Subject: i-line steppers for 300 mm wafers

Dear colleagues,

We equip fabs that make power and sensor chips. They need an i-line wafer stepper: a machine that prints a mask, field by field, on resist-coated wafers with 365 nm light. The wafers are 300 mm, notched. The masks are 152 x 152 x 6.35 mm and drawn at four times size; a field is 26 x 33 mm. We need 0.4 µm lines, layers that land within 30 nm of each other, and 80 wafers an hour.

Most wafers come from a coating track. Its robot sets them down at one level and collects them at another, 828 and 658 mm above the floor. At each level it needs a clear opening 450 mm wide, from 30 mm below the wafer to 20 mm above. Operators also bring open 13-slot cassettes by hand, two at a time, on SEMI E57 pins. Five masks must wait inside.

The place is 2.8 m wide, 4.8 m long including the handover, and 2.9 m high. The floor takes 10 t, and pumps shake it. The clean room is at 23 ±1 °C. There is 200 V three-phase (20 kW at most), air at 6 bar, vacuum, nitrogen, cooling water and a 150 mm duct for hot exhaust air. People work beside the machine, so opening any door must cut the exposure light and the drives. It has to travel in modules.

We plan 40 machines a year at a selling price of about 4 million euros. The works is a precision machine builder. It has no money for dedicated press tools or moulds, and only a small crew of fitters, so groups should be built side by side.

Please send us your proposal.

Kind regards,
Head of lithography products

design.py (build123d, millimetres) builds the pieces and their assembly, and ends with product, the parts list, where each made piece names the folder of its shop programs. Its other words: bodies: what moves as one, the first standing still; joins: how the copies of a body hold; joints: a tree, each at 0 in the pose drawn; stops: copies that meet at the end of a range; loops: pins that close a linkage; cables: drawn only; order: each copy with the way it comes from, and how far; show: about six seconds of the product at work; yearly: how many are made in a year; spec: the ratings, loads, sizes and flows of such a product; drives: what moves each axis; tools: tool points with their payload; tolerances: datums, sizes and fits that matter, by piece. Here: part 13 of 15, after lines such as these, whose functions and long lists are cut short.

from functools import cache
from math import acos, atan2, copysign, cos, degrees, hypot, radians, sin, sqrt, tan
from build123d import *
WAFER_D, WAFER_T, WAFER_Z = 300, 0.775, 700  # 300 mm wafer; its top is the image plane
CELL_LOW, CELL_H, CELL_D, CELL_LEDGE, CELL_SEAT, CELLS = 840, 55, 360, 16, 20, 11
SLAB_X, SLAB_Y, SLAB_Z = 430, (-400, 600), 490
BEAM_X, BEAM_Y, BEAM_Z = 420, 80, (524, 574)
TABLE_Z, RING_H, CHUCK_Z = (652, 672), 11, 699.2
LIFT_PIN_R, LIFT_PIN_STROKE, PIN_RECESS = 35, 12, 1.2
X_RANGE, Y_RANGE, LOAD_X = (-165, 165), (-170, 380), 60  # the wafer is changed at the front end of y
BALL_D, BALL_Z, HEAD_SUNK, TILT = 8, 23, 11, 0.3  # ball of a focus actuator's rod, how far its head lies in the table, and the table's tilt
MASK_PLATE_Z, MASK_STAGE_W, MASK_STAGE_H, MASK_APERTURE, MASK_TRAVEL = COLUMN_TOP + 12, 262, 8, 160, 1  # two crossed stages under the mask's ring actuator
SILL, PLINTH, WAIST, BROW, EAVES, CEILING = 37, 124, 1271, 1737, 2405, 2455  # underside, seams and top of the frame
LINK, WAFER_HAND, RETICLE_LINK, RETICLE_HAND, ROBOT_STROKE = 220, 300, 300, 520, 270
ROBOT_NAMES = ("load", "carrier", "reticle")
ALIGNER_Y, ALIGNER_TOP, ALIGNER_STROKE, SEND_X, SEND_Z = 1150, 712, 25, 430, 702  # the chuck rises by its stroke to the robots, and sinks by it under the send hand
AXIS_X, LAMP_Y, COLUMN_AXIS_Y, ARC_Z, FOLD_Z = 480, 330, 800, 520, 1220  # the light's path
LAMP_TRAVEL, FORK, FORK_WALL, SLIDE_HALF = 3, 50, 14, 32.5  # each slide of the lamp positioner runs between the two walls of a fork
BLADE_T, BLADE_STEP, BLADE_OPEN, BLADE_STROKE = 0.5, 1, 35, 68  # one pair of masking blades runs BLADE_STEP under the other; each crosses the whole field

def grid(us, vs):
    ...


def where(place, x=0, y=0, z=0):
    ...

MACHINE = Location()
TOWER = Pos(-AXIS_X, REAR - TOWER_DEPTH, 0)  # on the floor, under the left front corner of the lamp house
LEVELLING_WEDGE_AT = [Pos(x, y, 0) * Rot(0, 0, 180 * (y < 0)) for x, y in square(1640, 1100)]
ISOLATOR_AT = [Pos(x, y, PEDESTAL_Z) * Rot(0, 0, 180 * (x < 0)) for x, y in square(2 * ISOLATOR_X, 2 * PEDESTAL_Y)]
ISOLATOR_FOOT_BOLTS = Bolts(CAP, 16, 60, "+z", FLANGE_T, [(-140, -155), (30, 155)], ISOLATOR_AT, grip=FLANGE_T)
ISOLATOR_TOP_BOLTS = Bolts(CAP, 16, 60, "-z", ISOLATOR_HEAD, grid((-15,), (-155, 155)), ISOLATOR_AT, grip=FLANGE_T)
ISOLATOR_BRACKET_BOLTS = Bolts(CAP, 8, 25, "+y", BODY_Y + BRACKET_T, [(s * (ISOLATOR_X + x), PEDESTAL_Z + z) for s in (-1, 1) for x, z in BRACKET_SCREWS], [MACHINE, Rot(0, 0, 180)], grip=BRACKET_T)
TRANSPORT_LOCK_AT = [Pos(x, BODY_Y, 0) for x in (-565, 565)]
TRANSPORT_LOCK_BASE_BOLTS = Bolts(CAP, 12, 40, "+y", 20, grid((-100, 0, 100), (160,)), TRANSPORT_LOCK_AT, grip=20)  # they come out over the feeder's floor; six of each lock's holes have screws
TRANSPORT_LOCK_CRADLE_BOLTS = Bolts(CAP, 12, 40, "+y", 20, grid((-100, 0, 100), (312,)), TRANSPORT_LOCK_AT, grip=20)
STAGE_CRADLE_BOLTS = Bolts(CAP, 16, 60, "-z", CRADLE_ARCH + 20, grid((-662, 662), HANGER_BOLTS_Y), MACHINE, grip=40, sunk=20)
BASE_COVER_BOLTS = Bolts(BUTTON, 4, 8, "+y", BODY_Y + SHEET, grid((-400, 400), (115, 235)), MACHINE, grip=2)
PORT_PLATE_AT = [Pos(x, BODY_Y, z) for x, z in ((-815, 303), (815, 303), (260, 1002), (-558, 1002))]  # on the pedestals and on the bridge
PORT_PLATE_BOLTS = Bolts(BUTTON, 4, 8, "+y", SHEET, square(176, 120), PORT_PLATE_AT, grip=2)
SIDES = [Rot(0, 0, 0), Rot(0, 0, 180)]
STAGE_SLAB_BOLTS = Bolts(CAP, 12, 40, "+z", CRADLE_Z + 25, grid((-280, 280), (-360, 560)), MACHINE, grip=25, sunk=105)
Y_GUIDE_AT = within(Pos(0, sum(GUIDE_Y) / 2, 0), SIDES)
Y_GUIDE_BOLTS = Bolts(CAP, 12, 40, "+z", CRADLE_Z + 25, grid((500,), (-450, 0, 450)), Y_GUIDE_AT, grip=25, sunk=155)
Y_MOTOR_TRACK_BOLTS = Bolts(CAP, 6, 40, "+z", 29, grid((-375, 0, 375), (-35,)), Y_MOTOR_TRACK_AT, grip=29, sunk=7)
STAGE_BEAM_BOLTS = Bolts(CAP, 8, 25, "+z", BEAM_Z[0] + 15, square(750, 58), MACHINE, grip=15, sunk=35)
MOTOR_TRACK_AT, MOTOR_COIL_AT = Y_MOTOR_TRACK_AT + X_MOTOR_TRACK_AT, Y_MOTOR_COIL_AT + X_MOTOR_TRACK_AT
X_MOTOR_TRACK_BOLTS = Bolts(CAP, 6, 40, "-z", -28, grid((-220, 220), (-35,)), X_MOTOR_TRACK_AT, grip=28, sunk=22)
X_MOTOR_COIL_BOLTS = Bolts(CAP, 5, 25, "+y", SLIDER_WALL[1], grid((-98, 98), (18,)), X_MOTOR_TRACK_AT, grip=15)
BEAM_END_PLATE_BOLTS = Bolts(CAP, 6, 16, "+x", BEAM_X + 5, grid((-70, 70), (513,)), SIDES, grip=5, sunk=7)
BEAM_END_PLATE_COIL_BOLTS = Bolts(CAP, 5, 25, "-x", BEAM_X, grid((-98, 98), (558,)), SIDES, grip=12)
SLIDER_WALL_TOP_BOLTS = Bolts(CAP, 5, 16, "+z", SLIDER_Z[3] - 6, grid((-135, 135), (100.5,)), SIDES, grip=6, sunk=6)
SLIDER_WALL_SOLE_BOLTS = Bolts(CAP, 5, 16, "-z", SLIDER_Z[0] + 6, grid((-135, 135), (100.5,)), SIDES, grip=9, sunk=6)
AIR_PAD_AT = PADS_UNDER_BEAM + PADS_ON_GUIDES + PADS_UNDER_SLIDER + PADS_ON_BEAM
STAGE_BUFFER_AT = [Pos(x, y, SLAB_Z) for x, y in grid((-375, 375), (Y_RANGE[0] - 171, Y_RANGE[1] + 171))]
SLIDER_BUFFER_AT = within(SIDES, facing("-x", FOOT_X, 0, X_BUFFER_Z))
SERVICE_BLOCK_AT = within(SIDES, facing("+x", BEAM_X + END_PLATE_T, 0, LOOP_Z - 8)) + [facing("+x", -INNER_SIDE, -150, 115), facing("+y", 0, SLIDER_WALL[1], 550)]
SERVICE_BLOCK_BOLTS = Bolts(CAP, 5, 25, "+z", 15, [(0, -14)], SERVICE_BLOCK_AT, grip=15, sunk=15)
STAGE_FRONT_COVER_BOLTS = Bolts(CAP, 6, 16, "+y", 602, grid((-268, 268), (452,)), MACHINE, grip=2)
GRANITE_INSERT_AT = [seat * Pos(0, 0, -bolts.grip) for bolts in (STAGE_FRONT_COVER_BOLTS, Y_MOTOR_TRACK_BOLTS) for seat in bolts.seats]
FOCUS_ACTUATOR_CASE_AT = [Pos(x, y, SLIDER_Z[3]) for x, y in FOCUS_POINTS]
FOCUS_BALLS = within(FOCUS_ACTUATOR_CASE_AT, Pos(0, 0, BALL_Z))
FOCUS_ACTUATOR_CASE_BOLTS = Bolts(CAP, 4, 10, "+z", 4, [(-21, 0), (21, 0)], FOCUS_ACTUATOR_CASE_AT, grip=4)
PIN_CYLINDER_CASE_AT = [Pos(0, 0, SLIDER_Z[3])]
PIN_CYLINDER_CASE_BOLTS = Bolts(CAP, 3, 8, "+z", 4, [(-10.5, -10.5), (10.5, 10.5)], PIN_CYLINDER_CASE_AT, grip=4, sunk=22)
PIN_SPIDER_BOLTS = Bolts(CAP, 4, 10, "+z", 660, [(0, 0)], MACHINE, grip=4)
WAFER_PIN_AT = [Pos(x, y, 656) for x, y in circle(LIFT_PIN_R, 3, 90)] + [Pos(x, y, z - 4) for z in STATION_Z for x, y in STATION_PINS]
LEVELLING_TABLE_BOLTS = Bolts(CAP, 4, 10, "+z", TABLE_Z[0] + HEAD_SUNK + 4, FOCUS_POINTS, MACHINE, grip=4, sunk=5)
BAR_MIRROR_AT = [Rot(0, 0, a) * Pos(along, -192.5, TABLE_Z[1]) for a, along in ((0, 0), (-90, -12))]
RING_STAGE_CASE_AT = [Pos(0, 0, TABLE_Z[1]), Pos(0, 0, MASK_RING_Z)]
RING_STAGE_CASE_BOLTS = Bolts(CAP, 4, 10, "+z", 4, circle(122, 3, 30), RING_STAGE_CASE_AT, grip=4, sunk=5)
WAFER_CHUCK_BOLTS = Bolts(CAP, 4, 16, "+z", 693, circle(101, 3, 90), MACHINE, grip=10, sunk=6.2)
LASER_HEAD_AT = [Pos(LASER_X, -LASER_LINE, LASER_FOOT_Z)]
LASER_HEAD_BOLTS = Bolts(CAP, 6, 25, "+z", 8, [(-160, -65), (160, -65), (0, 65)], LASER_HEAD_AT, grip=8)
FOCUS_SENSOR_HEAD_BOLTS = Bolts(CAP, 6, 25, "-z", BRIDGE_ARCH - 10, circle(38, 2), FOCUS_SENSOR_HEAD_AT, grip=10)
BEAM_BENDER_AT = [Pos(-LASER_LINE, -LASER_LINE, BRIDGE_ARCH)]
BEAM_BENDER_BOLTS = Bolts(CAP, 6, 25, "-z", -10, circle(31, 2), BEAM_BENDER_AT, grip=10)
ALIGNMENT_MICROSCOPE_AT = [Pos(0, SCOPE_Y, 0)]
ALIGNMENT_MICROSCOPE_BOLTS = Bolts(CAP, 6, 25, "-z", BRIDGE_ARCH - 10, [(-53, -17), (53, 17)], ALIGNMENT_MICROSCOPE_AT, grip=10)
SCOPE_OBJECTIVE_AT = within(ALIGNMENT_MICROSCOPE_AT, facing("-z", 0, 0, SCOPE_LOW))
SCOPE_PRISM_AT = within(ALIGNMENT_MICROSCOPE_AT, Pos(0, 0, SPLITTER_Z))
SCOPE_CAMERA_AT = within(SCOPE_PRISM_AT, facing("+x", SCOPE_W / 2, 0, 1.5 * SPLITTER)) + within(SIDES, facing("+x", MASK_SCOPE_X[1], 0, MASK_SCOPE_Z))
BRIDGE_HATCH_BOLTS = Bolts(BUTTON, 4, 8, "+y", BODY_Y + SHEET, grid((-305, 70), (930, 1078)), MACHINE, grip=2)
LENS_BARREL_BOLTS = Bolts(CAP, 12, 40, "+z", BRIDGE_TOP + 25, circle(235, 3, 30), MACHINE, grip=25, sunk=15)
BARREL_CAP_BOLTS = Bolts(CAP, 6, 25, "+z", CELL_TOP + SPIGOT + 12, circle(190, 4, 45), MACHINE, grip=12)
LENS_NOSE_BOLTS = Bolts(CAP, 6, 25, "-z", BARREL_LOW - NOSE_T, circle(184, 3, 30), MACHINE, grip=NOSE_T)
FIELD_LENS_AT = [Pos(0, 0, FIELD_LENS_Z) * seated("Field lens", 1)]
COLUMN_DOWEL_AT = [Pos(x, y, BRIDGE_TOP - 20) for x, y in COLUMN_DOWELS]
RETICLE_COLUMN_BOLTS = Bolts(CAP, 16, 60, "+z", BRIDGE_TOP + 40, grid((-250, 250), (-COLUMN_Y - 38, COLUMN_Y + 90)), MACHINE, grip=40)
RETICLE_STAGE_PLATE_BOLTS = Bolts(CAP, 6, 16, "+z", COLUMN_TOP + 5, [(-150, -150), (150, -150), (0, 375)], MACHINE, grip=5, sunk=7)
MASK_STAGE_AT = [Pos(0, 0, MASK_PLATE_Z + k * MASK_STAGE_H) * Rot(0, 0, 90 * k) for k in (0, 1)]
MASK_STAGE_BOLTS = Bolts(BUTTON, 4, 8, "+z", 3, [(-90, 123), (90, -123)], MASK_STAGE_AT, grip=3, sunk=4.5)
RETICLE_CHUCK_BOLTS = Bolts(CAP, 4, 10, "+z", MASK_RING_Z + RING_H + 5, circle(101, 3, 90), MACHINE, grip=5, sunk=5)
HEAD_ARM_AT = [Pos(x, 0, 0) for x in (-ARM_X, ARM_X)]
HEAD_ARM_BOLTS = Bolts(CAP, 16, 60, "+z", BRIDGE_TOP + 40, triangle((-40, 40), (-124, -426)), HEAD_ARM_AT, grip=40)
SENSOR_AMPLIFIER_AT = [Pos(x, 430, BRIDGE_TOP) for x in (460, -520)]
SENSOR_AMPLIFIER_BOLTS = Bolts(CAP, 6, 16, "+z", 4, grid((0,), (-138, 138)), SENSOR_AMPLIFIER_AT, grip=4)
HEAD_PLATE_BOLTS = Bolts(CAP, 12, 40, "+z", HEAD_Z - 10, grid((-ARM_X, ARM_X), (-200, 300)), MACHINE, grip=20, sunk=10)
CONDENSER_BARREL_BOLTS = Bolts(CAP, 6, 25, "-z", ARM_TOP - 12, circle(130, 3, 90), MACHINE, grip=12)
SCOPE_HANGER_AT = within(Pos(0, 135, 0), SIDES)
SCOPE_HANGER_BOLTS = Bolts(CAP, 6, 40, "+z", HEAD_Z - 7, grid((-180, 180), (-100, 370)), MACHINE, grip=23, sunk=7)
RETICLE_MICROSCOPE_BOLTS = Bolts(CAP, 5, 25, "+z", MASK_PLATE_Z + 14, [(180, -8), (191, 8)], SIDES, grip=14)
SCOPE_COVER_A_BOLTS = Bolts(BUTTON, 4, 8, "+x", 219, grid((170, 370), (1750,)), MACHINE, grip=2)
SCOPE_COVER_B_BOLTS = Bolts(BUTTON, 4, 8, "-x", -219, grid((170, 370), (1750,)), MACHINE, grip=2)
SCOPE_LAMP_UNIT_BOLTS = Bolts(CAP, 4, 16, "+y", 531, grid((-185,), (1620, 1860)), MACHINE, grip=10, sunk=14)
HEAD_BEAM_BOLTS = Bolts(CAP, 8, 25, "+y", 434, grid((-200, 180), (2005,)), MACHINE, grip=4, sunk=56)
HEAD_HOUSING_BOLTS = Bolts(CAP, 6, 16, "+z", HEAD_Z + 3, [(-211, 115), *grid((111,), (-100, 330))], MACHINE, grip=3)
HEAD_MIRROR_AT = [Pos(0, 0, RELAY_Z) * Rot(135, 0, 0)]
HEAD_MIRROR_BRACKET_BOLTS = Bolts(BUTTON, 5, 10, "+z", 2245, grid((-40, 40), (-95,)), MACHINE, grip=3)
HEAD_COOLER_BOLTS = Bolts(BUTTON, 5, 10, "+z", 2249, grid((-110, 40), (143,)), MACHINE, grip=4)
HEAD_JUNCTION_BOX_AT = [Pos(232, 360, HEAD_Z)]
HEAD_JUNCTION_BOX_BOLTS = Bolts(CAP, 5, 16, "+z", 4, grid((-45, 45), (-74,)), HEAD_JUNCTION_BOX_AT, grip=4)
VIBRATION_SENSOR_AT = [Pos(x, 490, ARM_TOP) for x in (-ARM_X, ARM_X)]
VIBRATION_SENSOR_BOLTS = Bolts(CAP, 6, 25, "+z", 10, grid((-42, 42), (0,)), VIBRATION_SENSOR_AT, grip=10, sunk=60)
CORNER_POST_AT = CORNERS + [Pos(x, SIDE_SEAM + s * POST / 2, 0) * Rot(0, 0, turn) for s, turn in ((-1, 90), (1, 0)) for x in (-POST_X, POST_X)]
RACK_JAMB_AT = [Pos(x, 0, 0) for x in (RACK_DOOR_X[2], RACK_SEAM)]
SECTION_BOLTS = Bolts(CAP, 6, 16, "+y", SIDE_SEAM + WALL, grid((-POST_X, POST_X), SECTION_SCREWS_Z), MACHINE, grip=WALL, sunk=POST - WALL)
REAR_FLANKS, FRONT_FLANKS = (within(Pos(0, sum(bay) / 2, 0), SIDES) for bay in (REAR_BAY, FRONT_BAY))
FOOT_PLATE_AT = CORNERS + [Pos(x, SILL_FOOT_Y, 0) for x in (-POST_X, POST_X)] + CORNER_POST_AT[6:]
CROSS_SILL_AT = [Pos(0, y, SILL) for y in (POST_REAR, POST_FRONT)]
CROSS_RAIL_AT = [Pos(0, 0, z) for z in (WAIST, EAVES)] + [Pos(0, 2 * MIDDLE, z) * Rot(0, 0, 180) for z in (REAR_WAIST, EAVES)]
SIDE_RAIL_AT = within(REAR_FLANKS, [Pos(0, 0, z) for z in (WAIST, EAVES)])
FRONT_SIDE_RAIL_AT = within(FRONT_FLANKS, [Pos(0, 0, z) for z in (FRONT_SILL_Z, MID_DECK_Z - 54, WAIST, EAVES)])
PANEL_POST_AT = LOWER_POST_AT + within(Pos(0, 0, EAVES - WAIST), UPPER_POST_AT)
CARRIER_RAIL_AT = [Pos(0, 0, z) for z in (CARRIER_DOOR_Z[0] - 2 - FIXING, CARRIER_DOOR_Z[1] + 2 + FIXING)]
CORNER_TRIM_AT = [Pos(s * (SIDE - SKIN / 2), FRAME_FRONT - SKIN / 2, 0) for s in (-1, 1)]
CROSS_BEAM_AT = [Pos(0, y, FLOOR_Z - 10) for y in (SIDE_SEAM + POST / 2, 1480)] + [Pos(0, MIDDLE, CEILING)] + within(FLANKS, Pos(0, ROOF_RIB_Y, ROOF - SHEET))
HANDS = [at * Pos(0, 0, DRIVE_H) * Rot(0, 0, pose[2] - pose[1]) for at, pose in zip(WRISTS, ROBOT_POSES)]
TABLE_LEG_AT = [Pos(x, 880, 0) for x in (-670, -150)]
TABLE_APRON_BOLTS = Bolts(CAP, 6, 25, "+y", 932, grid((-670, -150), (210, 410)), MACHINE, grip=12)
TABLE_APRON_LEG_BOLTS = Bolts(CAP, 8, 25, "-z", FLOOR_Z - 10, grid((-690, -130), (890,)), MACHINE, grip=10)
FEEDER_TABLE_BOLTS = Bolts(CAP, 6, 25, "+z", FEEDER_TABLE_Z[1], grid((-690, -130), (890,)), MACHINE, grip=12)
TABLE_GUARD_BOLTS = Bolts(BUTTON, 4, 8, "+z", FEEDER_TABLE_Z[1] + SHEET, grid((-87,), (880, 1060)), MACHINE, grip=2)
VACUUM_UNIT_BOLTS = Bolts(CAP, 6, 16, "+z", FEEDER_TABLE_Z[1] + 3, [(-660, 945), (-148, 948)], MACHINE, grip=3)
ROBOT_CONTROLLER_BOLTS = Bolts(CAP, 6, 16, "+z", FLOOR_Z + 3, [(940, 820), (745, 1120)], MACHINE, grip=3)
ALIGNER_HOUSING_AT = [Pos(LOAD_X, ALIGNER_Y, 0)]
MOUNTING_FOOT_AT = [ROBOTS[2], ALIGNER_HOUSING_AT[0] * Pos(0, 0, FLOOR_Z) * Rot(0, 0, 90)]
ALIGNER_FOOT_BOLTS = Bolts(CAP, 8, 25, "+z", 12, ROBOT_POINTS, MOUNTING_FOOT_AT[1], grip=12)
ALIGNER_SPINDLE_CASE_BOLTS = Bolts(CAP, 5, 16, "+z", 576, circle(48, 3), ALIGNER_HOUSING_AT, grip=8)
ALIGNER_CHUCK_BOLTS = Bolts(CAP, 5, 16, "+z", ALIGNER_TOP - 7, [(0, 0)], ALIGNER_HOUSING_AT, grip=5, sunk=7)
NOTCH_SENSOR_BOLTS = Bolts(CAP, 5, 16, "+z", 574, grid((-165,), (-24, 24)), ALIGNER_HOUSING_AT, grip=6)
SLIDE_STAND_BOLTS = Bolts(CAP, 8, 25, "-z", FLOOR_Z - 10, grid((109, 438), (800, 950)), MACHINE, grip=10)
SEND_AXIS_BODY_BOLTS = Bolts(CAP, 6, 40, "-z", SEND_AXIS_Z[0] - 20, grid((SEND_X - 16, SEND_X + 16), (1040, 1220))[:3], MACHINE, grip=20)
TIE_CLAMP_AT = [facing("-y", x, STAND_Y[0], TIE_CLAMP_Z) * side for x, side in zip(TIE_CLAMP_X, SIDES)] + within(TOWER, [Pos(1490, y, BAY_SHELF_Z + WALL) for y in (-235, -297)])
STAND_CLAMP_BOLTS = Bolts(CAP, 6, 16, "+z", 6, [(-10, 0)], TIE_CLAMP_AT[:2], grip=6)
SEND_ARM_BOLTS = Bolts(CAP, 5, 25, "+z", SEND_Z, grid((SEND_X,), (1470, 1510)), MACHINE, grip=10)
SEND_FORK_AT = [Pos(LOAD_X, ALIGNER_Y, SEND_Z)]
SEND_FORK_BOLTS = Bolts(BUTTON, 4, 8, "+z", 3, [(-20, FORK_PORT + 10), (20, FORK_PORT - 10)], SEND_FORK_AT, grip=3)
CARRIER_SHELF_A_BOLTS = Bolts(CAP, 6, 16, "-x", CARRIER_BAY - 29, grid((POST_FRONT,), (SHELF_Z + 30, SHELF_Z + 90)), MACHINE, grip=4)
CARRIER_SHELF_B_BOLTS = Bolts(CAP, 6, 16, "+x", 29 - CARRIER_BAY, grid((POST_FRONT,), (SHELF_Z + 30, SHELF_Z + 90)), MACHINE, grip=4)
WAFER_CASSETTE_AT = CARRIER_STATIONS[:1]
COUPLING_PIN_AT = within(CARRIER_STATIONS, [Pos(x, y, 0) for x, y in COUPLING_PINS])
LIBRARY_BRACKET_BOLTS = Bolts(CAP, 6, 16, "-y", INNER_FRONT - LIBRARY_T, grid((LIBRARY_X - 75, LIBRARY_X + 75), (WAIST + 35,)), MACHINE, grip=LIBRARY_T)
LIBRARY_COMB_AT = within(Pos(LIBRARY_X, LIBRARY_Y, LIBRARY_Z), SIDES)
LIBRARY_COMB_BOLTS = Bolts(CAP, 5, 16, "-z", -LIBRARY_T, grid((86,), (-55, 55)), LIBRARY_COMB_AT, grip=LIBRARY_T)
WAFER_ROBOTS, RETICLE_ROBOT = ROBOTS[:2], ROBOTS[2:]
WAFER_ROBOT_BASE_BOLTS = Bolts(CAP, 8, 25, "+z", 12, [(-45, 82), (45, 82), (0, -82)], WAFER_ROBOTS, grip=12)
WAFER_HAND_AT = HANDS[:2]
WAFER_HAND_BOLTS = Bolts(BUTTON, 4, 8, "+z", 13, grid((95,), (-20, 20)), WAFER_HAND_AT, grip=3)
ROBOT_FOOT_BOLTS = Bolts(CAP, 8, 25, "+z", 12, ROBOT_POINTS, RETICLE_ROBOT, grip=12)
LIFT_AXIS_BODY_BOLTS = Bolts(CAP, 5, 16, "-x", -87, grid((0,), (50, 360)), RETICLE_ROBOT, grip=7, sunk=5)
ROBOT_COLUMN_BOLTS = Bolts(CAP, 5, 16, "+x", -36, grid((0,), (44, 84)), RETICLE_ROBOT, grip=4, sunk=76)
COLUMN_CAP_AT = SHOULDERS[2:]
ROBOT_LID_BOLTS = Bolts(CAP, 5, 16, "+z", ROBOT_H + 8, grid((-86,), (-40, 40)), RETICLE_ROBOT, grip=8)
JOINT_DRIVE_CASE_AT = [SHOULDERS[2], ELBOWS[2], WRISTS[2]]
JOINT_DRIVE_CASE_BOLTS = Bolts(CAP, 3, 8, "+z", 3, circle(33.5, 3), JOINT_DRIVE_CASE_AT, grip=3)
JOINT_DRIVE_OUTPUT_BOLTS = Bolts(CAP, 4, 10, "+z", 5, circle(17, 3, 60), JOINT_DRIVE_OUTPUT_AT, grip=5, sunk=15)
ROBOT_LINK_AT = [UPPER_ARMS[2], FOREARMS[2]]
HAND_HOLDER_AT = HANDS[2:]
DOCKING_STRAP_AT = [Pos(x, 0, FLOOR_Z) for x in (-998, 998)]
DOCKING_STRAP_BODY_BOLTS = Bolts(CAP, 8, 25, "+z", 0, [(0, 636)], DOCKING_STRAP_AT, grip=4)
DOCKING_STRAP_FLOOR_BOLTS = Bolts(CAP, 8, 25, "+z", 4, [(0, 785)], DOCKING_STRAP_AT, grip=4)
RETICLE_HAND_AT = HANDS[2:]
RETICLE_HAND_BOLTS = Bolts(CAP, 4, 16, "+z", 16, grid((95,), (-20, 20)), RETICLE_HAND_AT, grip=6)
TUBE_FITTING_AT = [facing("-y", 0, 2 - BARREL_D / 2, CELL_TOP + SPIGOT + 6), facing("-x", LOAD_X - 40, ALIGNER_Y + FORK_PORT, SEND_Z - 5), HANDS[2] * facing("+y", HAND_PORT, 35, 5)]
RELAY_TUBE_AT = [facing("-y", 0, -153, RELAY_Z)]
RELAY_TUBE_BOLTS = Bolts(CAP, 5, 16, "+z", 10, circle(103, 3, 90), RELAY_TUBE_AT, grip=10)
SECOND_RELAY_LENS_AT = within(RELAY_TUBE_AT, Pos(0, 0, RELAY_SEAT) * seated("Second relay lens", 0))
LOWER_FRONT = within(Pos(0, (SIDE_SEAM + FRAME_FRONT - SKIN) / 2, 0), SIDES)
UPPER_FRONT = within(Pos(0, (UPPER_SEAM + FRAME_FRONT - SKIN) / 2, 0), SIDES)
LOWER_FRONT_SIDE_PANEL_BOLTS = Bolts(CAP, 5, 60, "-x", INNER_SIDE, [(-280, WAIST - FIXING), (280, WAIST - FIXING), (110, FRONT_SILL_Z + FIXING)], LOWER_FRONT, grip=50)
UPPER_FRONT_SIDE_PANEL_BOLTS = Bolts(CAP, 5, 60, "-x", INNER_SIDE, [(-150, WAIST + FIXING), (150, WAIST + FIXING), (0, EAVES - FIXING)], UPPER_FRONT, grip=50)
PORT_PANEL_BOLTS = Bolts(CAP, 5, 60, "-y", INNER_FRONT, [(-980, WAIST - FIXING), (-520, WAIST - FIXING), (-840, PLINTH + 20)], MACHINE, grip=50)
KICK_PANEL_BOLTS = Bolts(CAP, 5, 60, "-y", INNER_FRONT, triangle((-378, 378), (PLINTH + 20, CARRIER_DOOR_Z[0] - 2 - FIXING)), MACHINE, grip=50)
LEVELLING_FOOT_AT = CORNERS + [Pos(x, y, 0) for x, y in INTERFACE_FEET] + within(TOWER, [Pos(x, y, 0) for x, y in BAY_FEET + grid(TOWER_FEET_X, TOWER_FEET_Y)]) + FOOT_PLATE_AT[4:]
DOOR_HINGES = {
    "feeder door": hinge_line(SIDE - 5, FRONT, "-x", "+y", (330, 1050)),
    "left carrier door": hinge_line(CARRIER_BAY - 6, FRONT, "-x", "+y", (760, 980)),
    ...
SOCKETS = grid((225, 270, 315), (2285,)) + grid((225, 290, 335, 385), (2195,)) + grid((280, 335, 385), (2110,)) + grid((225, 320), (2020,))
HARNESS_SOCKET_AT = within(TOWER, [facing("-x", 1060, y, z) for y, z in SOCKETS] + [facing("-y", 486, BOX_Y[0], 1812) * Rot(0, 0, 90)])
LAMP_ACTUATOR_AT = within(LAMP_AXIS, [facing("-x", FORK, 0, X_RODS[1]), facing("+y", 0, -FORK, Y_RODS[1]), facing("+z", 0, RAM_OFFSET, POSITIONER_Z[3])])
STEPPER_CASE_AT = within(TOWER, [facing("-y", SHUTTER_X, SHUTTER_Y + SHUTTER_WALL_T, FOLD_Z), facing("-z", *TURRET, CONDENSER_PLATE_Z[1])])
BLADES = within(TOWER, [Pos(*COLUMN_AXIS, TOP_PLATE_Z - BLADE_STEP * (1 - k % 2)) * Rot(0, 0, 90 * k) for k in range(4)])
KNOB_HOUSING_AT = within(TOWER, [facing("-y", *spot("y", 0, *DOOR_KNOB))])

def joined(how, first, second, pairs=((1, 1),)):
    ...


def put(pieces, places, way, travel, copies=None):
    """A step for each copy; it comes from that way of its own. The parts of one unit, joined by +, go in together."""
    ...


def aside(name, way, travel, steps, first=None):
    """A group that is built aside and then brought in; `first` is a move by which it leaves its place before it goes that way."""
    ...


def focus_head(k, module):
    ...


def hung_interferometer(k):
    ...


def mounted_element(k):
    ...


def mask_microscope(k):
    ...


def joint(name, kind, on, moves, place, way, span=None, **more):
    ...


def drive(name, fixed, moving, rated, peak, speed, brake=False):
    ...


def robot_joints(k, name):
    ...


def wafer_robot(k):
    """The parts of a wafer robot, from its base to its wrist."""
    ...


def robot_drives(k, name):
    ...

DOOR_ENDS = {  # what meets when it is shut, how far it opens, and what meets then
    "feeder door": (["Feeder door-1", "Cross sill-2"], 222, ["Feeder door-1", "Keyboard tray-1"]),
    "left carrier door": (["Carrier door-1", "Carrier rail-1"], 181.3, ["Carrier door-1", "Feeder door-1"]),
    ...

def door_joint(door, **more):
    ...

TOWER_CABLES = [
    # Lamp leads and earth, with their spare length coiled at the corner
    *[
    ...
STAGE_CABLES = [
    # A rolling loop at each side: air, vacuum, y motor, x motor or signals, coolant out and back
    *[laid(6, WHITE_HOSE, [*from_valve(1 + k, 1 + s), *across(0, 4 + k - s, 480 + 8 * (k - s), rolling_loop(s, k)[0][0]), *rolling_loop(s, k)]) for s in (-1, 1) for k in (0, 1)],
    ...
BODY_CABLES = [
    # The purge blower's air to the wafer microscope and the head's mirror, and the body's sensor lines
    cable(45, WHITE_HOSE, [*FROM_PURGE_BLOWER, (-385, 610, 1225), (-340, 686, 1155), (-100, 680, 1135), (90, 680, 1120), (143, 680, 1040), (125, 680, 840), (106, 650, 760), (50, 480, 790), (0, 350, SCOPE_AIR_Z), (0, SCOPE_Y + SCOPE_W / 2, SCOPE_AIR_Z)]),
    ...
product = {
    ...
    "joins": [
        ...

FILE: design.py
        *joined("weld", "Hinge door leaf", "Carrier door", [(3, 1), (4, 1), (5, 2), (6, 2)]),
        *joined("weld", "Hinge door leaf", "Reticle door", [(7, 1), (8, 1)]),
        *joined("weld", "Hinge door leaf", "Side door", [(9, 1), (10, 1), (11, 2), (12, 2)]),
        *joined("weld", "Hinge door leaf", "Outer rack door", [(13, 1), (14, 1)]),
        *joined("weld", "Hinge door leaf", "Inner rack door", [(15, 1), (16, 1)]),
        *joined("weld", "Hinge door leaf", "Power door", [(17, 1), (18, 1)]),
        *joined("weld", "Hinge door leaf", "Lamp door", [(19, 1), (20, 1)]),
        *joined("glue", "Reticle door pane", "Reticle door"),
        *joined("snap", "Flush latch", "Lower service cover", [(1, 1), (2, 1), (3, 2), (4, 2)]),
        *joined("snap", "Flush latch", "Upper service cover", [(5, 1), (6, 1), (7, 2), (8, 2)]),
        *joined("snap", "Flush latch", "Feeder door", [(9, 1)]),
        *joined("snap", "Flush latch", "Reticle door", [(10, 1)]),
        *joined("snap", "Flush latch", "Side door", [(11, 1), (12, 2)]),
        *joined("snap", "Flush latch", "Outer rack door", [(13, 1)]),
        *joined("snap", "Flush latch", "Inner rack door", [(14, 1)]),
        *joined("snap", "Key lock", "Vented front panel"),
        *joined("snap", "Key lock", "Plain front panel", [(2, 1)]),
        *joined("snap", "Key lock", "Feeder door", [(3, 1), (4, 1)]),
        *joined("snap", "Key lock", "Control box lid", [(5, 1)]),
        *joined("snap", "Status display", "Window panel"),
        *joined("snap", "Gauge pair", "Gauge panel"),
        *joined("rests", "Keyboard", "Keyboard tray"),
        *joined("snap", "Touch screen", "Console face"),
        *joined("snap", "Alignment monitor", "Console face"),
        *joined("snap", "Console button", "Console face", [(1, 1), (2, 1), (3, 1), (4, 1), (5, 1), (6, 1), (7, 1), (8, 1), (9, 1), (10, 1), (11, 1), (12, 1), (13, 1), (14, 1)]),
        *joined("snap", "Console knob", "Console face", [(1, 1), (2, 1), (3, 1)]),
        *joined("weld", "Bay post", "Bay floor", [(1, 1), (2, 1), (3, 1), (4, 1), (5, 1), (6, 1)]),
        *joined("weld", "Bay sill", "Bay floor"),
        *joined("weld", "Bay sill", "Bay post", [(1, 1), (1, 2), (1, 4), (1, 5)]),
        *joined("weld", "Bay partition", "Bay post", [(1, 2), (1, 5)]),
        *joined("weld", "Bay header", "Bay post", [(1, 1), (1, 2)]),
        *joined("weld", "Bay roof", "Bay post", [(1, 1), (1, 2), (1, 3), (1, 4), (1, 5), (1, 6)]),
        *joined("weld", "Bay belt", "Bay post", [(1, 1), (1, 2)]),
        *joined("weld", "Bay cornice", "Bay post", [(1, 1), (1, 2)]),
        *joined("weld", "Drip tray", "Handler casing"),
        *joined("weld", "Return duct", "Handler casing"),
        *joined("snap", "Breaker handle", "Power door"),
        *joined("snap", "Breaker row", "Terminal rail"),
        *joined("snap", "Safety relay", "Terminal rail"),
        *joined("snap", "Terminal strip", "Terminal rail"),
        *joined("snap", "Needle valve", "Bay valve panel", [(1, 1), (2, 1)]),
        *joined("weld", "Supply riser", "Bay roof"),
        *joined("weld", "Riser back", "Supply riser"),
        *joined("weld", "Riser back", "Bay roof"),
        *joined("snap", "Harness socket", "Connector plate", [(k + 1, 1) for k in range(len(SOCKETS))]),
        *joined("snap", "Harness socket", "Control box lid", [(len(HARNESS_SOCKET_AT), 1)]),
        *joined("rests", "Tower base", "Timber block", [(1, 1), (1, 2), (1, 3), (1, 4)]),
        *joined("weld", "Left side frame", "Tower base"),
        *joined("weld", "Right side frame", "Tower base"),
        *joined("weld", "Lamp house back", "Left side frame"),
        *joined("weld", "Lamp house back", "Right side frame"),
        *joined("weld", "Cover upright", "Left side frame", [(1, 1), (2, 1)]),
        *joined("weld", "Bay end panel", "Bay post", [(1, 1), (1, 4)]),
        *joined("weld", "Cover rail", "Cover upright", grid((1, 2, 3), (1, 2))),
        *joined("glue", "Guide rod", "Positioner base", [(1, 1), (2, 1)]),  # retaining compound
        *joined("glue", "Guide rod", "Positioner x slide", [(3, 1), (4, 1)]),
        *joined("glue", "Second relay lens", "Relay tube"),
        *joined("glue", "Light seal", "Upper rear panel"),
        *joined("glue", "Illuminator lens", "Collimator holder"),
        *joined("glue", "Illuminator lens", "Zoom arm", [(2, 1)]),
        *joined("glue", "First condenser", "Condenser plate"),
        *joined("glue", "Second condenser", "Top plate"),
        *joined("glue", "First relay lens", "Masking house"),
        *joined("glue", "Fly eye", "Integrator holder"),
        *joined("weld", "Mirror house side", "Mirror house"),
        *joined("weld", "Mirror house gable", "Mirror house"),
        *joined("weld", "Mirror house outlet", "Mirror house"),
        *joined("weld", "Exhaust riser", "Exhaust flange"),
        *joined("weld", "Exhaust lid", "Exhaust riser"),
        *joined("weld", "Exhaust collar", "Exhaust lid"),
        *joined("press", "Exhaust cap", "Exhaust collar"),
        *joined("weld", "Cable channel", "Control box shell", [(1, 1), (2, 1), (3, 1), (4, 1)]),
        *joined("weld", "Box rail", "Control box shell", [(1, 1), (2, 1)]),
        *[[f"Lead grommet-{k + 1}", sheet, "snap"] for k, sheet in enumerate(("Shutter side cover-1", "Control box shell-1", "Turret shield-1"))],
        *joined("snap", "Box switch", "Control box lid"),
        *joined("snap", "Lamp cable plug", "Shutter side cover"),
        *joined("glue", "Lamp door seal", "Lamp door"),
        *joined("weld", "Hood wrapper", "Lamp door"),
        *joined("weld", "Hood front", "Hood wrapper"),
        *joined("glue", "Hood edge guard", "Hood front"),
        *joined("glue", "Hood top guard", "Hood wrapper"),
    ],
    "joints": [
        joint("stage y", "slide", "frame", "stage y", Pos(0, 0, SLAB_Z), "+y", Y_RANGE),
        joint("stage x", "slide", "stage y", "stage x", Pos(0, 0, sum(BEAM_Z) / 2), "+x", X_RANGE),
        *[joint(f"focus {k}", "slide", "stage x", f"focus rod {k}", at, "+z", (-0.5, 0.5)) for k, at in enumerate(FOCUS_ACTUATOR_CASE_AT, 1)],
        joint("table tilt", "ball", "focus rod 1", "levelling table", FOCUS_BALLS[0], "+z", (-TILT, TILT)),
        joint("wafer turn", "hinge", "levelling table", "wafer chuck", RING_STAGE_CASE_AT[0], "+z", (-1, 1)),
        joint("lift pins", "slide", "stage x", "lift pins", PIN_CYLINDER_CASE_AT[0], "+z", (0, LIFT_PIN_STROKE)),
        joint("wafer lift", "slide", "wafer chuck", "wafer", Pos(0, 0, CHUCK_Z), "+z", (0, LIFT_PIN_STROKE), loose=True),
        joint("reticle x", "slide", "frame", "reticle x", MASK_STAGE_AT[0], "+x", (-MASK_TRAVEL, MASK_TRAVEL)),
        joint("reticle y", "slide", "reticle x", "reticle y", MASK_STAGE_AT[1], "+x", (-MASK_TRAVEL, MASK_TRAVEL)),
        joint("reticle turn", "hinge", "reticle y", "reticle chuck", RING_STAGE_CASE_AT[1], "+z", (-1, 1)),
        joint("send hand", "slide", "frame", "send hand", Pos(SEND_X, 1490, 665), "-y", (0, ALIGNER_Y - Y_RANGE[1]), after={"aligner lift": -ALIGNER_STROKE}),
        joint("aligner lift", "slide", "frame", "aligner quill", Pos(LOAD_X, ALIGNER_Y, 600), "+z", (-ALIGNER_STROKE, ALIGNER_STROKE)),
        joint("aligner turn", "hinge", "aligner quill", "aligner chuck", Pos(LOAD_X, ALIGNER_Y, 630), "+z"),
        *[axis for k, name in enumerate(ROBOT_NAMES) for axis in robot_joints(k, name)],
        joint("lamp x", "slide", "frame", "lamp x", LAMP_ACTUATOR_AT[0], "-z", (-LAMP_TRAVEL, LAMP_TRAVEL)),
        joint("lamp y", "slide", "lamp x", "lamp y", LAMP_ACTUATOR_AT[1], "+z", (-LAMP_TRAVEL, LAMP_TRAVEL)),
        joint("lamp z", "slide", "lamp y", "lamp", LAMP_ACTUATOR_AT[2], "+z", (-LAMP_TRAVEL, LAMP_TRAVEL)),
        joint("shutter", "hinge", "frame", "shutter", STEPPER_CASE_AT[0], "+z"),
        joint("turret", "hinge", "frame", "turret", STEPPER_CASE_AT[1], "+z"),
        joint("zoom", "slide", "frame", "zoom", TOWER * Pos(594, COLUMN_AXIS_Y, 1410), "+z", (-40, 40)),
        *[joint(f"blade {k + 1}", "slide", "frame", f"blade {k + 1}", at * Pos(65, -110, 11), "-x", (0, BLADE_STROKE)) for k, at in enumerate(BLADES)],
        *[door_joint(door) for door in DOOR_HINGES if door != "lamp door"],
        door_joint("lamp door", after={"lamp latch": 90}),
        joint("lamp latch", "hinge", "lamp door", "lamp latch", KNOB_HOUSING_AT[0], "+z", holds_by=["Knob housing-1", "Knob spindle-1"]),
    ],
    "loops": [{"between": ["levelling table", f"focus rod {k}"], "type": "ball", "at": where(FOCUS_BALLS[k - 1]), "axis": [0, 0, 1]} for k in (2, 3)],
    "stops": [
        *[{"joint": door, "at": at, "between": pair} for door, (shut, angle, wide) in DOOR_ENDS.items() for at, pair in ((0, shut), (angle, wide))],
    ],
    "drives": [
        drive("stage y", "Motor track-1", "Motor coil-1", 400, 1400, 600),  # both motors together
        drive("stage x", "Motor track-3", "Motor coil-3", 200, 700, 600),
        *[drive(f"focus {k}", f"Focus actuator case-{k}", f"Focus actuator rod-{k}", 100, 100, 10, True) for k in (1, 2, 3)],
        drive("wafer turn", "Ring stage case-1", "Ring stage rotor-1", 2, 2, 5, True),
        *[drive(f"reticle {axis}", f"Mask stage base-{k}", f"Mask stage table-{k}", 20, 20, 5, True) for k, axis in enumerate("xy", 1)],
        drive("reticle turn", "Ring stage case-2", "Ring stage rotor-2", 2, 2, 5, True),
        drive("lift pins", "Pin cylinder case-1", "Pin cylinder rod-1", 80, 100, 50),
        drive("send hand", "Send axis body-1", "Send axis carriage-1", 80, 240, 1000),
        drive("aligner lift", "Aligner spindle case-1", "Aligner quill-1", 50, 80, 30, True),
        drive("aligner turn", "Aligner quill-1", "Aligner shaft-1", 0.3, 0.6, 360),
        *[motor for k, name in enumerate(ROBOT_NAMES) for motor in robot_drives(k, name)],
        *[drive(f"lamp {axis}", f"Lamp actuator case-{k + 1}", f"Lamp actuator rod-{k + 1}", 80, 120, 1, True) for k, axis in enumerate("xyz")],
        drive("shutter", "Stepper case-1", "Stepper shaft-1", 0.21, 0.42, 1800),
        drive("turret", "Stepper case-2", "Stepper shaft-2", 0.21, 0.42, 90),
        drive("zoom", "Zoom stage body-1", "Zoom stage carriage-1", 100, 150, 40, True),
        *[drive(f"blade {k}", f"Blade stage body-{k}", f"Blade stage carriage-{k}", 8, 24, 200) for k in (1, 2, 3, 4)],
    ],
    "tools": [
        {"on": "Wafer chuck-1", "at": [0, 0, WAFER_Z], "payload_kg": 0.13},
        {"on": "Send fork-1", "at": [LOAD_X, ALIGNER_Y, SEND_Z + 3], "payload_kg": 0.13},
        *[{"on": f"Wafer hand-{k + 1}", "at": where(HANDS[k], WAFER_HAND, 0, 13), "payload_kg": 0.13} for k in (0, 1)],
        {"on": "Reticle hand-1", "at": where(HANDS[2], RETICLE_HAND, 0, 16), "payload_kg": 0.4},
    ],
    # Supplies
    #   200 V three-phase, 50 A, from the fab -> main breaker (75 A, with a handle on the door) -> breakers on the terminal rail; the three stop
    #     buttons, the door locks, and the switches of the lamp door and of four covers open both contactors through the safety relay
    #   contactor 1 -> lamp supply (4.5 kW, 75 V 60 A DC) -> lamp leads -> igniter -> lamp
    #   contactor 2 -> servo amplifier (3 kW) and robot controller (0.9 kW)
    #   unswitched -> chiller (3 kW), trim heater (2 kW), blower (1.5 kW), card cage (0.4 kW), three 24 V 6 A supplies
    #   air at 6 bar, vacuum at -80 kPa and nitrogen at 2 bar -> service block on the sill -> valve island; its valves in turn: isolators,
    #     air pads and lift pins, pad preload and wafer chuck, wafer robots, aligner and send hand, reticle hand, reticle chuck, purge of
    #     the lens and, through the needle valves, of the mirror house
    #   coolant at 23 C, 4 l/min: chiller -> service grommet -> rolling loops -> service blocks on the beam -> three motor coils, and back
    # Loads
    #   isolators' voice coils: channel 1 of the servo amplifier, a cable each; y, x and y motors: channels 2 to 4, by the rolling loops
    #   focus and wafer ring actuators, dose sensor, slider valves, x limit switches: card cage, by the signal cable in the loops
    #   laser, aperture iris, y limit switches, valve island: card cage, a cable each
    #   interferometers, focus heads, microscopes, the reticle's x, y and ring actuators: card cage, through the sensor amplifiers
    #   vibration sensors, alignment lamp, purge blower: card cage, through the head's junction box
    #   three robots with their brakes, send axis, aligner, notch sensor: robot controller, a cable each
    #   shutter and turret with their encoders, zoom with its brake, dose sensor, thermostat, intake fan: illuminator board, by the grey harness
    #   blades, lamp positioner, monitor: their own drivers, on that board's 24 V and RS-485
    "cables": TOWER_CABLES + STAGE_CABLES + BODY_CABLES,
    "tolerances": {"together": [["Bridge", "Reticle column"]]},  # the dowels' holes are reamed through both, once the column is centred on the lens
    "order": [
        # Isolated body
        *put("Levelling wedge", LEVELLING_WEDGE_AT, "+z", 150),
        *put("Base frame", MACHINE, "+z", 400),
        *put("Isolator", ISOLATOR_AT, "+z", 400),
        *ISOLATOR_FOOT_BOLTS.steps(singly=True, then=(0, 0, 160)),
        *put("Transport lock", TRANSPORT_LOCK_AT, "+y", 150),
        *TRANSPORT_LOCK_BASE_BOLTS.steps(),
        *put("Stage cradle", MACHINE, "+z", 500),
        *TRANSPORT_LOCK_CRADLE_BOLTS.steps(),
        *put("Base cover", MACHINE, "+y", 150),
        *BASE_COVER_BOLTS.steps(),
        *put("Port plate", PORT_PLATE_AT, "+y", 150, [1, 2]),
        *PORT_PLATE_BOLTS.steps([1, 2]),
        # Wafer stage
        *put("Stage slab", MACHINE, "+z", 500),
        *STAGE_SLAB_BOLTS.steps(),
        *put("Y guide", Y_GUIDE_AT, "+z", 500),
        *put("Granite insert", GRANITE_INSERT_AT, "+z", 25),
        *Y_GUIDE_BOLTS.steps(),
        *put("Motor track + Motor coil", MOTOR_TRACK_AT, "+z", 300, [1, 2]),
        *Y_MOTOR_TRACK_BOLTS.steps(),
        *aside("xy stage", "+z", 400, [
            *put("Beam foot", SIDES, "+z", 150),
            *put("Stage beam", MACHINE, "+z", 150),
            *STAGE_BEAM_BOLTS.steps(),
            *put("Motor track + Motor coil", MOTOR_TRACK_AT, "+z", 150, [3]),
            *X_MOTOR_TRACK_BOLTS.steps(),
            *put("Beam end plate", SIDES, "+x", 150),
            *BEAM_END_PLATE_BOLTS.steps(),
            *put("Air pad", AIR_PAD_AT, "-z", 30, range(1, 9)),
            *aside("slider front", "+y", 200, [
                *put("Slider wall", SIDES, "+y", 150, [1]),
                *put("Air pad", AIR_PAD_AT, "-z", 30, [12, 13]),
            ]),
            *X_MOTOR_COIL_BOLTS.steps(),
            *put("Slider top", MACHINE, "+z", 150),
            *SLIDER_WALL_TOP_BOLTS.steps([1]),
            *aside("slider back", "-y", 200, [
                *put("Slider wall", SIDES, "+y", 150, [2]),
                *put("Air pad", AIR_PAD_AT, "-z", 30, [14, 15]),
            ]),
            *SLIDER_WALL_TOP_BOLTS.steps([2]),
            *put("Slider sole", MACHINE, "-z", 150),
            *SLIDER_WALL_SOLE_BOLTS.steps(),
            *put("Air pad", AIR_PAD_AT, "-z", 30, [9, 10, 11]),
            *put("Slider buffer", SLIDER_BUFFER_AT, "+z", 20),
            *put("Service block", SERVICE_BLOCK_AT, "+z", 50, [4]),
            *SERVICE_BLOCK_BOLTS.steps([4]),
        ]),
        *BEAM_END_PLATE_COIL_BOLTS.steps(),
        *put("Service block", SERVICE_BLOCK_AT, "+z", 50, [1, 2]),
        *SERVICE_BLOCK_BOLTS.steps([1, 2]),
        *put("Stage buffer", STAGE_BUFFER_AT, "+z", 150),
        *put("Stage front cover", MACHINE, "+y", 150),
        *STAGE_FRONT_COVER_BOLTS.steps(),
        *put("Focus actuator case + Focus actuator rod + Focus actuator head", FOCUS_ACTUATOR_CASE_AT, "+z", 150),
        *FOCUS_ACTUATOR_CASE_BOLTS.steps(),
        *put("Pin cylinder case + Pin cylinder rod", PIN_CYLINDER_CASE_AT, "+z", 150),
        *PIN_CYLINDER_CASE_BOLTS.steps(),
        *put("Pin spider", MACHINE, "+z", 150),
        *PIN_SPIDER_BOLTS.steps(),
        *put("Wafer pin", WAFER_PIN_AT, "+z", 150, [1, 2, 3]),
        *put("Levelling table", MACHINE, "+z", 150),
        *LEVELLING_TABLE_BOLTS.steps(),
        *put("Bar mirror", BAR_MIRROR_AT, "+z", 150),
        *put("Reference plate", MACHINE, "+z", 150),
        *put("Ring stage case + Ring stage rotor", RING_STAGE_CASE_AT, "+z", 150, [1]),
        *RING_STAGE_CASE_BOLTS.steps([1]),
        *put("Wafer chuck", MACHINE, "+z", 150),
        *WAFER_CHUCK_BOLTS.steps(),
        *put("Wafer", MACHINE, "+z", 150),
        *put("Laser head", LASER_HEAD_AT, "+z", 500),
        *LASER_HEAD_BOLTS.steps(),
        # Bridge, projection lens and illuminator head
        *aside("bridge", "+z", 600, [
            *put("Bridge", MACHINE, "+z", 150),
            *focus_head(1, "Slit projector"),
            *focus_head(2, "Line sensor"),
            *FOCUS_SENSOR_HEAD_BOLTS.steps(),
            *[step for k in (1, 2, 3) for step in hung_interferometer(k)],
            *put("Beam bender", BEAM_BENDER_AT, "-z", 150),
            *BEAM_BENDER_BOLTS.steps(),
            *aside("wafer microscope", "-z", 150, [
                *put("Alignment microscope", ALIGNMENT_MICROSCOPE_AT, "+z", 20),
                *put("Scope prism", SCOPE_PRISM_AT, "+z", 90),
                *put("Scope objective", SCOPE_OBJECTIVE_AT, "+z", 20),
            ]),
            *ALIGNMENT_MICROSCOPE_BOLTS.steps(),
            *put("Scope camera", SCOPE_CAMERA_AT, "+z", 20, [1]),
        ]),
        *ISOLATOR_TOP_BOLTS.steps(singly=True),
        *put("Isolator bracket", 4 * [MACHINE], "-y", 60, [1, 3]),
        *put("Isolator bracket", 4 * [MACHINE], "+y", 60, [2, 4]),
        *ISOLATOR_BRACKET_BOLTS.steps(),
        *STAGE_CRADLE_BOLTS.steps(singly=True),
        *put("Bridge hatch", MACHINE, "+y", 150),
        *BRIDGE_HATCH_BOLTS.steps(),
        *put("Port plate", PORT_PLATE_AT, "+y", 150, [3, 4]),
        *PORT_PLATE_BOLTS.steps([3, 4]),
        *aside("projection lens", "+z", 800, [
            *put("Lens barrel", MACHINE, "+z", 150),
            *[step for k in range(CELLS) for step in mounted_element(k + 1)],
            *put("Clocking rod", MACHINE, "+z", 660),
            *put("Barrel cap", MACHINE, "+z", 150),
            *BARREL_CAP_BOLTS.steps(),
            *put("Tube fitting", TUBE_FITTING_AT, "+z", 20, [1]),
            *aside("lens nose", "-z", 200, [
                *put("Lens nose", MACHINE, "+z", 150),
                *put("Lens element L", MACHINE, "+z", 150),
                *put("Lens element K", MACHINE, "+z", 150),
            ]),
            *LENS_NOSE_BOLTS.steps(),
        ]),
        *LENS_BARREL_BOLTS.steps(),
        *put("Column dowel", COLUMN_DOWEL_AT, "+z", 50),
        *put("Reticle column", MACHINE, "+z", 400),
        *RETICLE_COLUMN_BOLTS.steps(),
        *put("Reticle stage plate", MACHINE, "+z", 150),
        *RETICLE_STAGE_PLATE_BOLTS.steps(),
        *[step for k in (1, 2) for step in put("Mask stage base + Mask stage table", MASK_STAGE_AT, "+z", 150, [k]) + MASK_STAGE_BOLTS.steps([k])],
        *put("Ring stage case + Ring stage rotor", RING_STAGE_CASE_AT, "+z", 150, [2]),
        *RING_STAGE_CASE_BOLTS.steps([2]),
        *put("Reticle chuck", MACHINE, "+z", 150),
        *RETICLE_CHUCK_BOLTS.steps(),
        *put("Reticle", MACHINE, "+z", 150),
        *mask_microscope(1),
        *mask_microscope(2),
        *RETICLE_MICROSCOPE_BOLTS.steps(),
        *put("Scope camera", SCOPE_CAMERA_AT, "+z", 20, [2, 3]),
        *put("Head arm", HEAD_ARM_AT, "+z", 150),
        *HEAD_ARM_BOLTS.steps(singly=True),
        *put("Sensor amplifier", SENSOR_AMPLIFIER_AT, "+y", 300),
        *SENSOR_AMPLIFIER_BOLTS.steps(singly=True),
        *aside("illuminator head", "+z", 700, [
            *put("Head plate", MACHINE, "+z", 150),
            *aside("condenser", "-z", 300, [
                *put("Condenser barrel", MACHINE, "+z", 150),
                *put("Field lens", FIELD_LENS_AT, "+z", 300),
            ]),
            *CONDENSER_BARREL_BOLTS.steps(),
            *put("Scope hanger", SCOPE_HANGER_AT, "-z", 400),
            *SCOPE_HANGER_BOLTS.steps(),
            *put("Scope cover", MACHINE, "+y", 700),
            *SCOPE_COVER_A_BOLTS.steps(),
            *SCOPE_COVER_B_BOLTS.steps(),
            *put("Scope lamp unit", MACHINE, "+y", 150),
            *SCOPE_LAMP_UNIT_BOLTS.steps(),
            *put("Head beam", MACHINE, "+z", 150),
            *HEAD_BEAM_BOLTS.steps(),
            *aside("head housing", "+z", 300, [
                *put("Head housing", MACHINE, "+z", 150),
                *put("Head end plate", MACHINE, "+y", 150),
                *put("Head inlet plate", MACHINE, "-y", 150),
                *aside("head mirror", "-z", 300, [
                    *put("Head mirror bracket", MACHINE, "+z", 150),
                    *put("Head mirror", HEAD_MIRROR_AT, "+z", 30),
                ]),
                *HEAD_MIRROR_BRACKET_BOLTS.steps(),
            ]),
            *HEAD_HOUSING_BOLTS.steps(),
            *put("Head junction box", HEAD_JUNCTION_BOX_AT, "+z", 150),
            *HEAD_JUNCTION_BOX_BOLTS.steps(),
            *put("Head cooler", MACHINE, "+z", 150),
            *HEAD_COOLER_BOLTS.steps(),
        ]),
        *HEAD_PLATE_BOLTS.steps(),
        *put("Vibration sensor", VIBRATION_SENSOR_AT, "+z", 150),
        *VIBRATION_SENSOR_BOLTS.steps(),
        # The chamber's rear section is set round the body
        *aside("rear section", "+z", 2700, [
            *put("Corner post", CORNER_POST_AT, "+z", 150, [1]),
            *put("Cross sill", CROSS_SILL_AT, "+z", 150, [1]),
            *put("Corner post", CORNER_POST_AT, "+z", 150, [3]),
            *put("Side sill", REAR_FLANKS, "+x", 150),
            *put("Corner post", CORNER_POST_AT, "+z", 150, [5, 6]),
            *put("Cross rail", CROSS_RAIL_AT, "+y", 150, [3, 4]),
            *put("Side rail", SIDE_RAIL_AT, "+x", 150),
            *put("Panel post", PANEL_POST_AT, "+y", 150, [3, 4]),
            *put("Rack lintel", MACHINE, "-y", 150),
            *put("Rack jamb", RACK_JAMB_AT, "-y", 150),
            *put("Cross beam", CROSS_BEAM_AT, "+z", 150, [3]),
            *put("Foot plate", FOOT_PLATE_AT, "-z", 150, [1, 3, 5, 6]),
            *put("Levelling foot", LEVELLING_FOOT_AT, "-z", 150, [1, 3, 19, 20]),
        ]),
        # The front section is built with the feeder in it, pushed up to the rear one, and screwed on
        *aside("front section", "+y", 1000, [
            *put("Corner post", CORNER_POST_AT, "+z", 150, [2]),
            *put("Cross sill", CROSS_SILL_AT, "+z", 150, [2]),
            *put("Corner post", CORNER_POST_AT, "+z", 150, [4]),
            *put("Front side rail", FRONT_SIDE_RAIL_AT, "+x", 150),
            *put("Corner post", CORNER_POST_AT, "+z", 150, [7, 8]),
            *put("Cross rail", CROSS_RAIL_AT, "+y", 150, [1, 2]),
            *put("Panel post", PANEL_POST_AT, "+y", 150, [1, 2, 5, 6, 7, 8]),
            *put("Window lintel", MACHINE, "+y", 150),
            *put("Carrier rail", CARRIER_RAIL_AT, "+y", 150),
            *put("Corner trim", CORNER_TRIM_AT, "+y", 150),
            *put("Cross beam", CROSS_BEAM_AT, "-z", 150, [1, 2]),
            *put("Feeder floor", MACHINE, "+z", 150),
            *put("Foot plate", FOOT_PLATE_AT, "-z", 150, [2, 4, 7, 8]),
            *put("Levelling foot", LEVELLING_FOOT_AT, "-z", 150, [2, 4, 21, 22]),

            *put("Port panel", MACHINE, "+y", 150),
            *PORT_PANEL_BOLTS.steps(),
            *put("Upper front side panel", UPPER_FRONT, "+x", 150),
            *UPPER_FRONT_SIDE_PANEL_BOLTS.steps(),
            *put("Kick panel", MACHINE, "+y", 150),
            *KICK_PANEL_BOLTS.steps(),
            # Wafer feeder and reticle changer
            *put("Table leg", TABLE_LEG_AT, "+z", 150),
            *put("Table apron", MACHINE, "+y", 50),
            *TABLE_APRON_BOLTS.steps(),
            *TABLE_APRON_LEG_BOLTS.steps(),
            *put("Feeder table", MACHINE, "+z", 100),
            *FEEDER_TABLE_BOLTS.steps(),
            *put("Table guard", MACHINE, "+z", 60),
            *TABLE_GUARD_BOLTS.steps(),
            *put("Vacuum unit", MACHINE, "+z", 60),
            *VACUUM_UNIT_BOLTS.steps(),
            *put("Robot controller", MACHINE, "+z", 150),
            *ROBOT_CONTROLLER_BOLTS.steps(),
            *put("Mounting foot", MOUNTING_FOOT_AT, "+z", 150, [2]),
            *put("Aligner housing", ALIGNER_HOUSING_AT, "+z", 150),
            *put("Aligner top", ALIGNER_HOUSING_AT, "+z", 150),
            *ALIGNER_FOOT_BOLTS.steps(),
            *put("Aligner spindle case + Aligner quill + Aligner shaft", ALIGNER_HOUSING_AT, "+z", 150),
            *ALIGNER_SPINDLE_CASE_BOLTS.steps(),
            *put("Aligner chuck", ALIGNER_HOUSING_AT, "+z", 150),
            *ALIGNER_CHUCK_BOLTS.steps(),
            *put("Notch sensor", ALIGNER_HOUSING_AT, "-x", 150),
            *NOTCH_SENSOR_BOLTS.steps(),
            *put("Slide stand", MACHINE, "+z", 100),
            *SLIDE_STAND_BOLTS.steps(),
            *put("Tie clamp", TIE_CLAMP_AT, "+z", 30, [1, 2]),
            *STAND_CLAMP_BOLTS.steps(),
            *put("Send axis body + Send axis carriage", MACHINE, "+z", 60),
            *SEND_AXIS_BODY_BOLTS.steps(then=(0, 300, 0)),
            *put("Send arm", MACHINE, "+z", 150),
            *SEND_ARM_BOLTS.steps(),
            *aside("send fork", "+z", 150, [*put("Send fork", SEND_FORK_AT, "+z", 20), *put("Send fork foil", SEND_FORK_AT, "-z", 20)]),
            *put("Tube fitting", TUBE_FITTING_AT, "+z", 20, [2]),
            *SEND_FORK_BOLTS.steps(),
            *[{"put": parts, "from": [0, 0, 1], "travel": CEILING} for k in (1, 2) for parts in (wafer_robot(k)[:3], wafer_robot(k)[3:])],
            *WAFER_ROBOT_BASE_BOLTS.steps(singly=True, then=(0, 0, 100)),
            *put("Carrier shelf", MACHINE, "-y", 60),
            *CARRIER_SHELF_A_BOLTS.steps(),
            *CARRIER_SHELF_B_BOLTS.steps(),
            *put("Coupling pin", COUPLING_PIN_AT, "+z", 20),
            *put("Wafer cassette", WAFER_CASSETTE_AT, "+z", 60),
            *put("Library bracket", MACHINE, "-y", 150),
            *LIBRARY_BRACKET_BOLTS.steps(),
            *put("Library comb", LIBRARY_COMB_AT, "+z", 150),
            *LIBRARY_COMB_BOLTS.steps(),
            *aside("load hand", "+z", 30, [*put("Wafer hand", WAFER_HAND_AT, "+z", 20, [1]), *put("Wafer hand foil", WAFER_HAND_AT, "-z", 20, [1])]),
            *aside("carrier hand", "+z", 30, [*put("Wafer hand", WAFER_HAND_AT, "+z", 20, [2]), *put("Wafer hand foil", WAFER_HAND_AT, "-z", 20, [2])]),
            *WAFER_HAND_BOLTS.steps(),
            *put("Mid deck", MACHINE, "+x", 2300),
            *put("Lower front side panel", LOWER_FRONT, "+x", 150),
            *LOWER_FRONT_SIDE_PANEL_BOLTS.steps(),
            *aside("reticle robot", "+z", 400, [
                *put("Mounting foot", RETICLE_ROBOT, "+z", 150),
                *put("Robot mast", RETICLE_ROBOT, "+z", 150),
                *put("Lift axis body + Lift axis carriage", RETICLE_ROBOT, "+x", 60),
                *LIFT_AXIS_BODY_BOLTS.steps(),
                *put("Robot column", RETICLE_ROBOT, "+x", 60),
                *ROBOT_COLUMN_BOLTS.steps(),
                *put("Column cap", COLUMN_CAP_AT, "+z", 150),
                *put("Robot housing", RETICLE_ROBOT, "+z", 415),
                *put("Robot lid", RETICLE_ROBOT, "+z", 60),
                *ROBOT_LID_BOLTS.steps(),
                *put("Joint drive case + Joint drive output", JOINT_DRIVE_CASE_AT, "+z", 50, [1]),
                *JOINT_DRIVE_CASE_BOLTS.steps([1]),
                *put("Robot link", ROBOT_LINK_AT, "+z", 50, [1]),
                *JOINT_DRIVE_OUTPUT_BOLTS.steps([1]),
                *put("Joint drive case + Joint drive output", JOINT_DRIVE_CASE_AT, "+z", 50, [2]),
                *JOINT_DRIVE_CASE_BOLTS.steps([2]),
                *put("Robot link", ROBOT_LINK_AT, "+z", 50, [2]),
                *JOINT_DRIVE_OUTPUT_BOLTS.steps([2]),
                *put("Joint drive case + Joint drive output", JOINT_DRIVE_CASE_AT, "+z", 50, [3]),
                *JOINT_DRIVE_CASE_BOLTS.steps([3]),
                *put("Hand holder", HAND_HOLDER_AT, "+z", 50),
                *JOINT_DRIVE_OUTPUT_BOLTS.steps([3]),
            ]),
            *ROBOT_FOOT_BOLTS.steps(singly=True),
        ]),
        *SECTION_BOLTS.steps(),
        *put("Docking strap", DOCKING_STRAP_AT, "+z", 150),
        *DOCKING_STRAP_BODY_BOLTS.steps(singly=True, then=(0, 0, 100)),
        *DOCKING_STRAP_FLOOR_BOLTS.steps(singly=True, then=(0, 0, 100)),
        *aside("reticle hand", "+z", 20, [*put("Reticle hand", RETICLE_HAND_AT, "+z", 20), *put("Reticle hand foil", RETICLE_HAND_AT, "-z", 20)]),
        *put("Tube fitting", TUBE_FITTING_AT, "+z", 20, [3]),
        *RETICLE_HAND_BOLTS.steps(),
        # Control rack
        *aside("relay", "-y", 700, [
            *put("Relay tube", RELAY_TUBE_AT, "+z", 20),
            *put("Second relay lens", SECOND_RELAY_LENS_AT, "-z", 480),
        ]),
        *RELAY_TUBE_BOLTS.steps(),
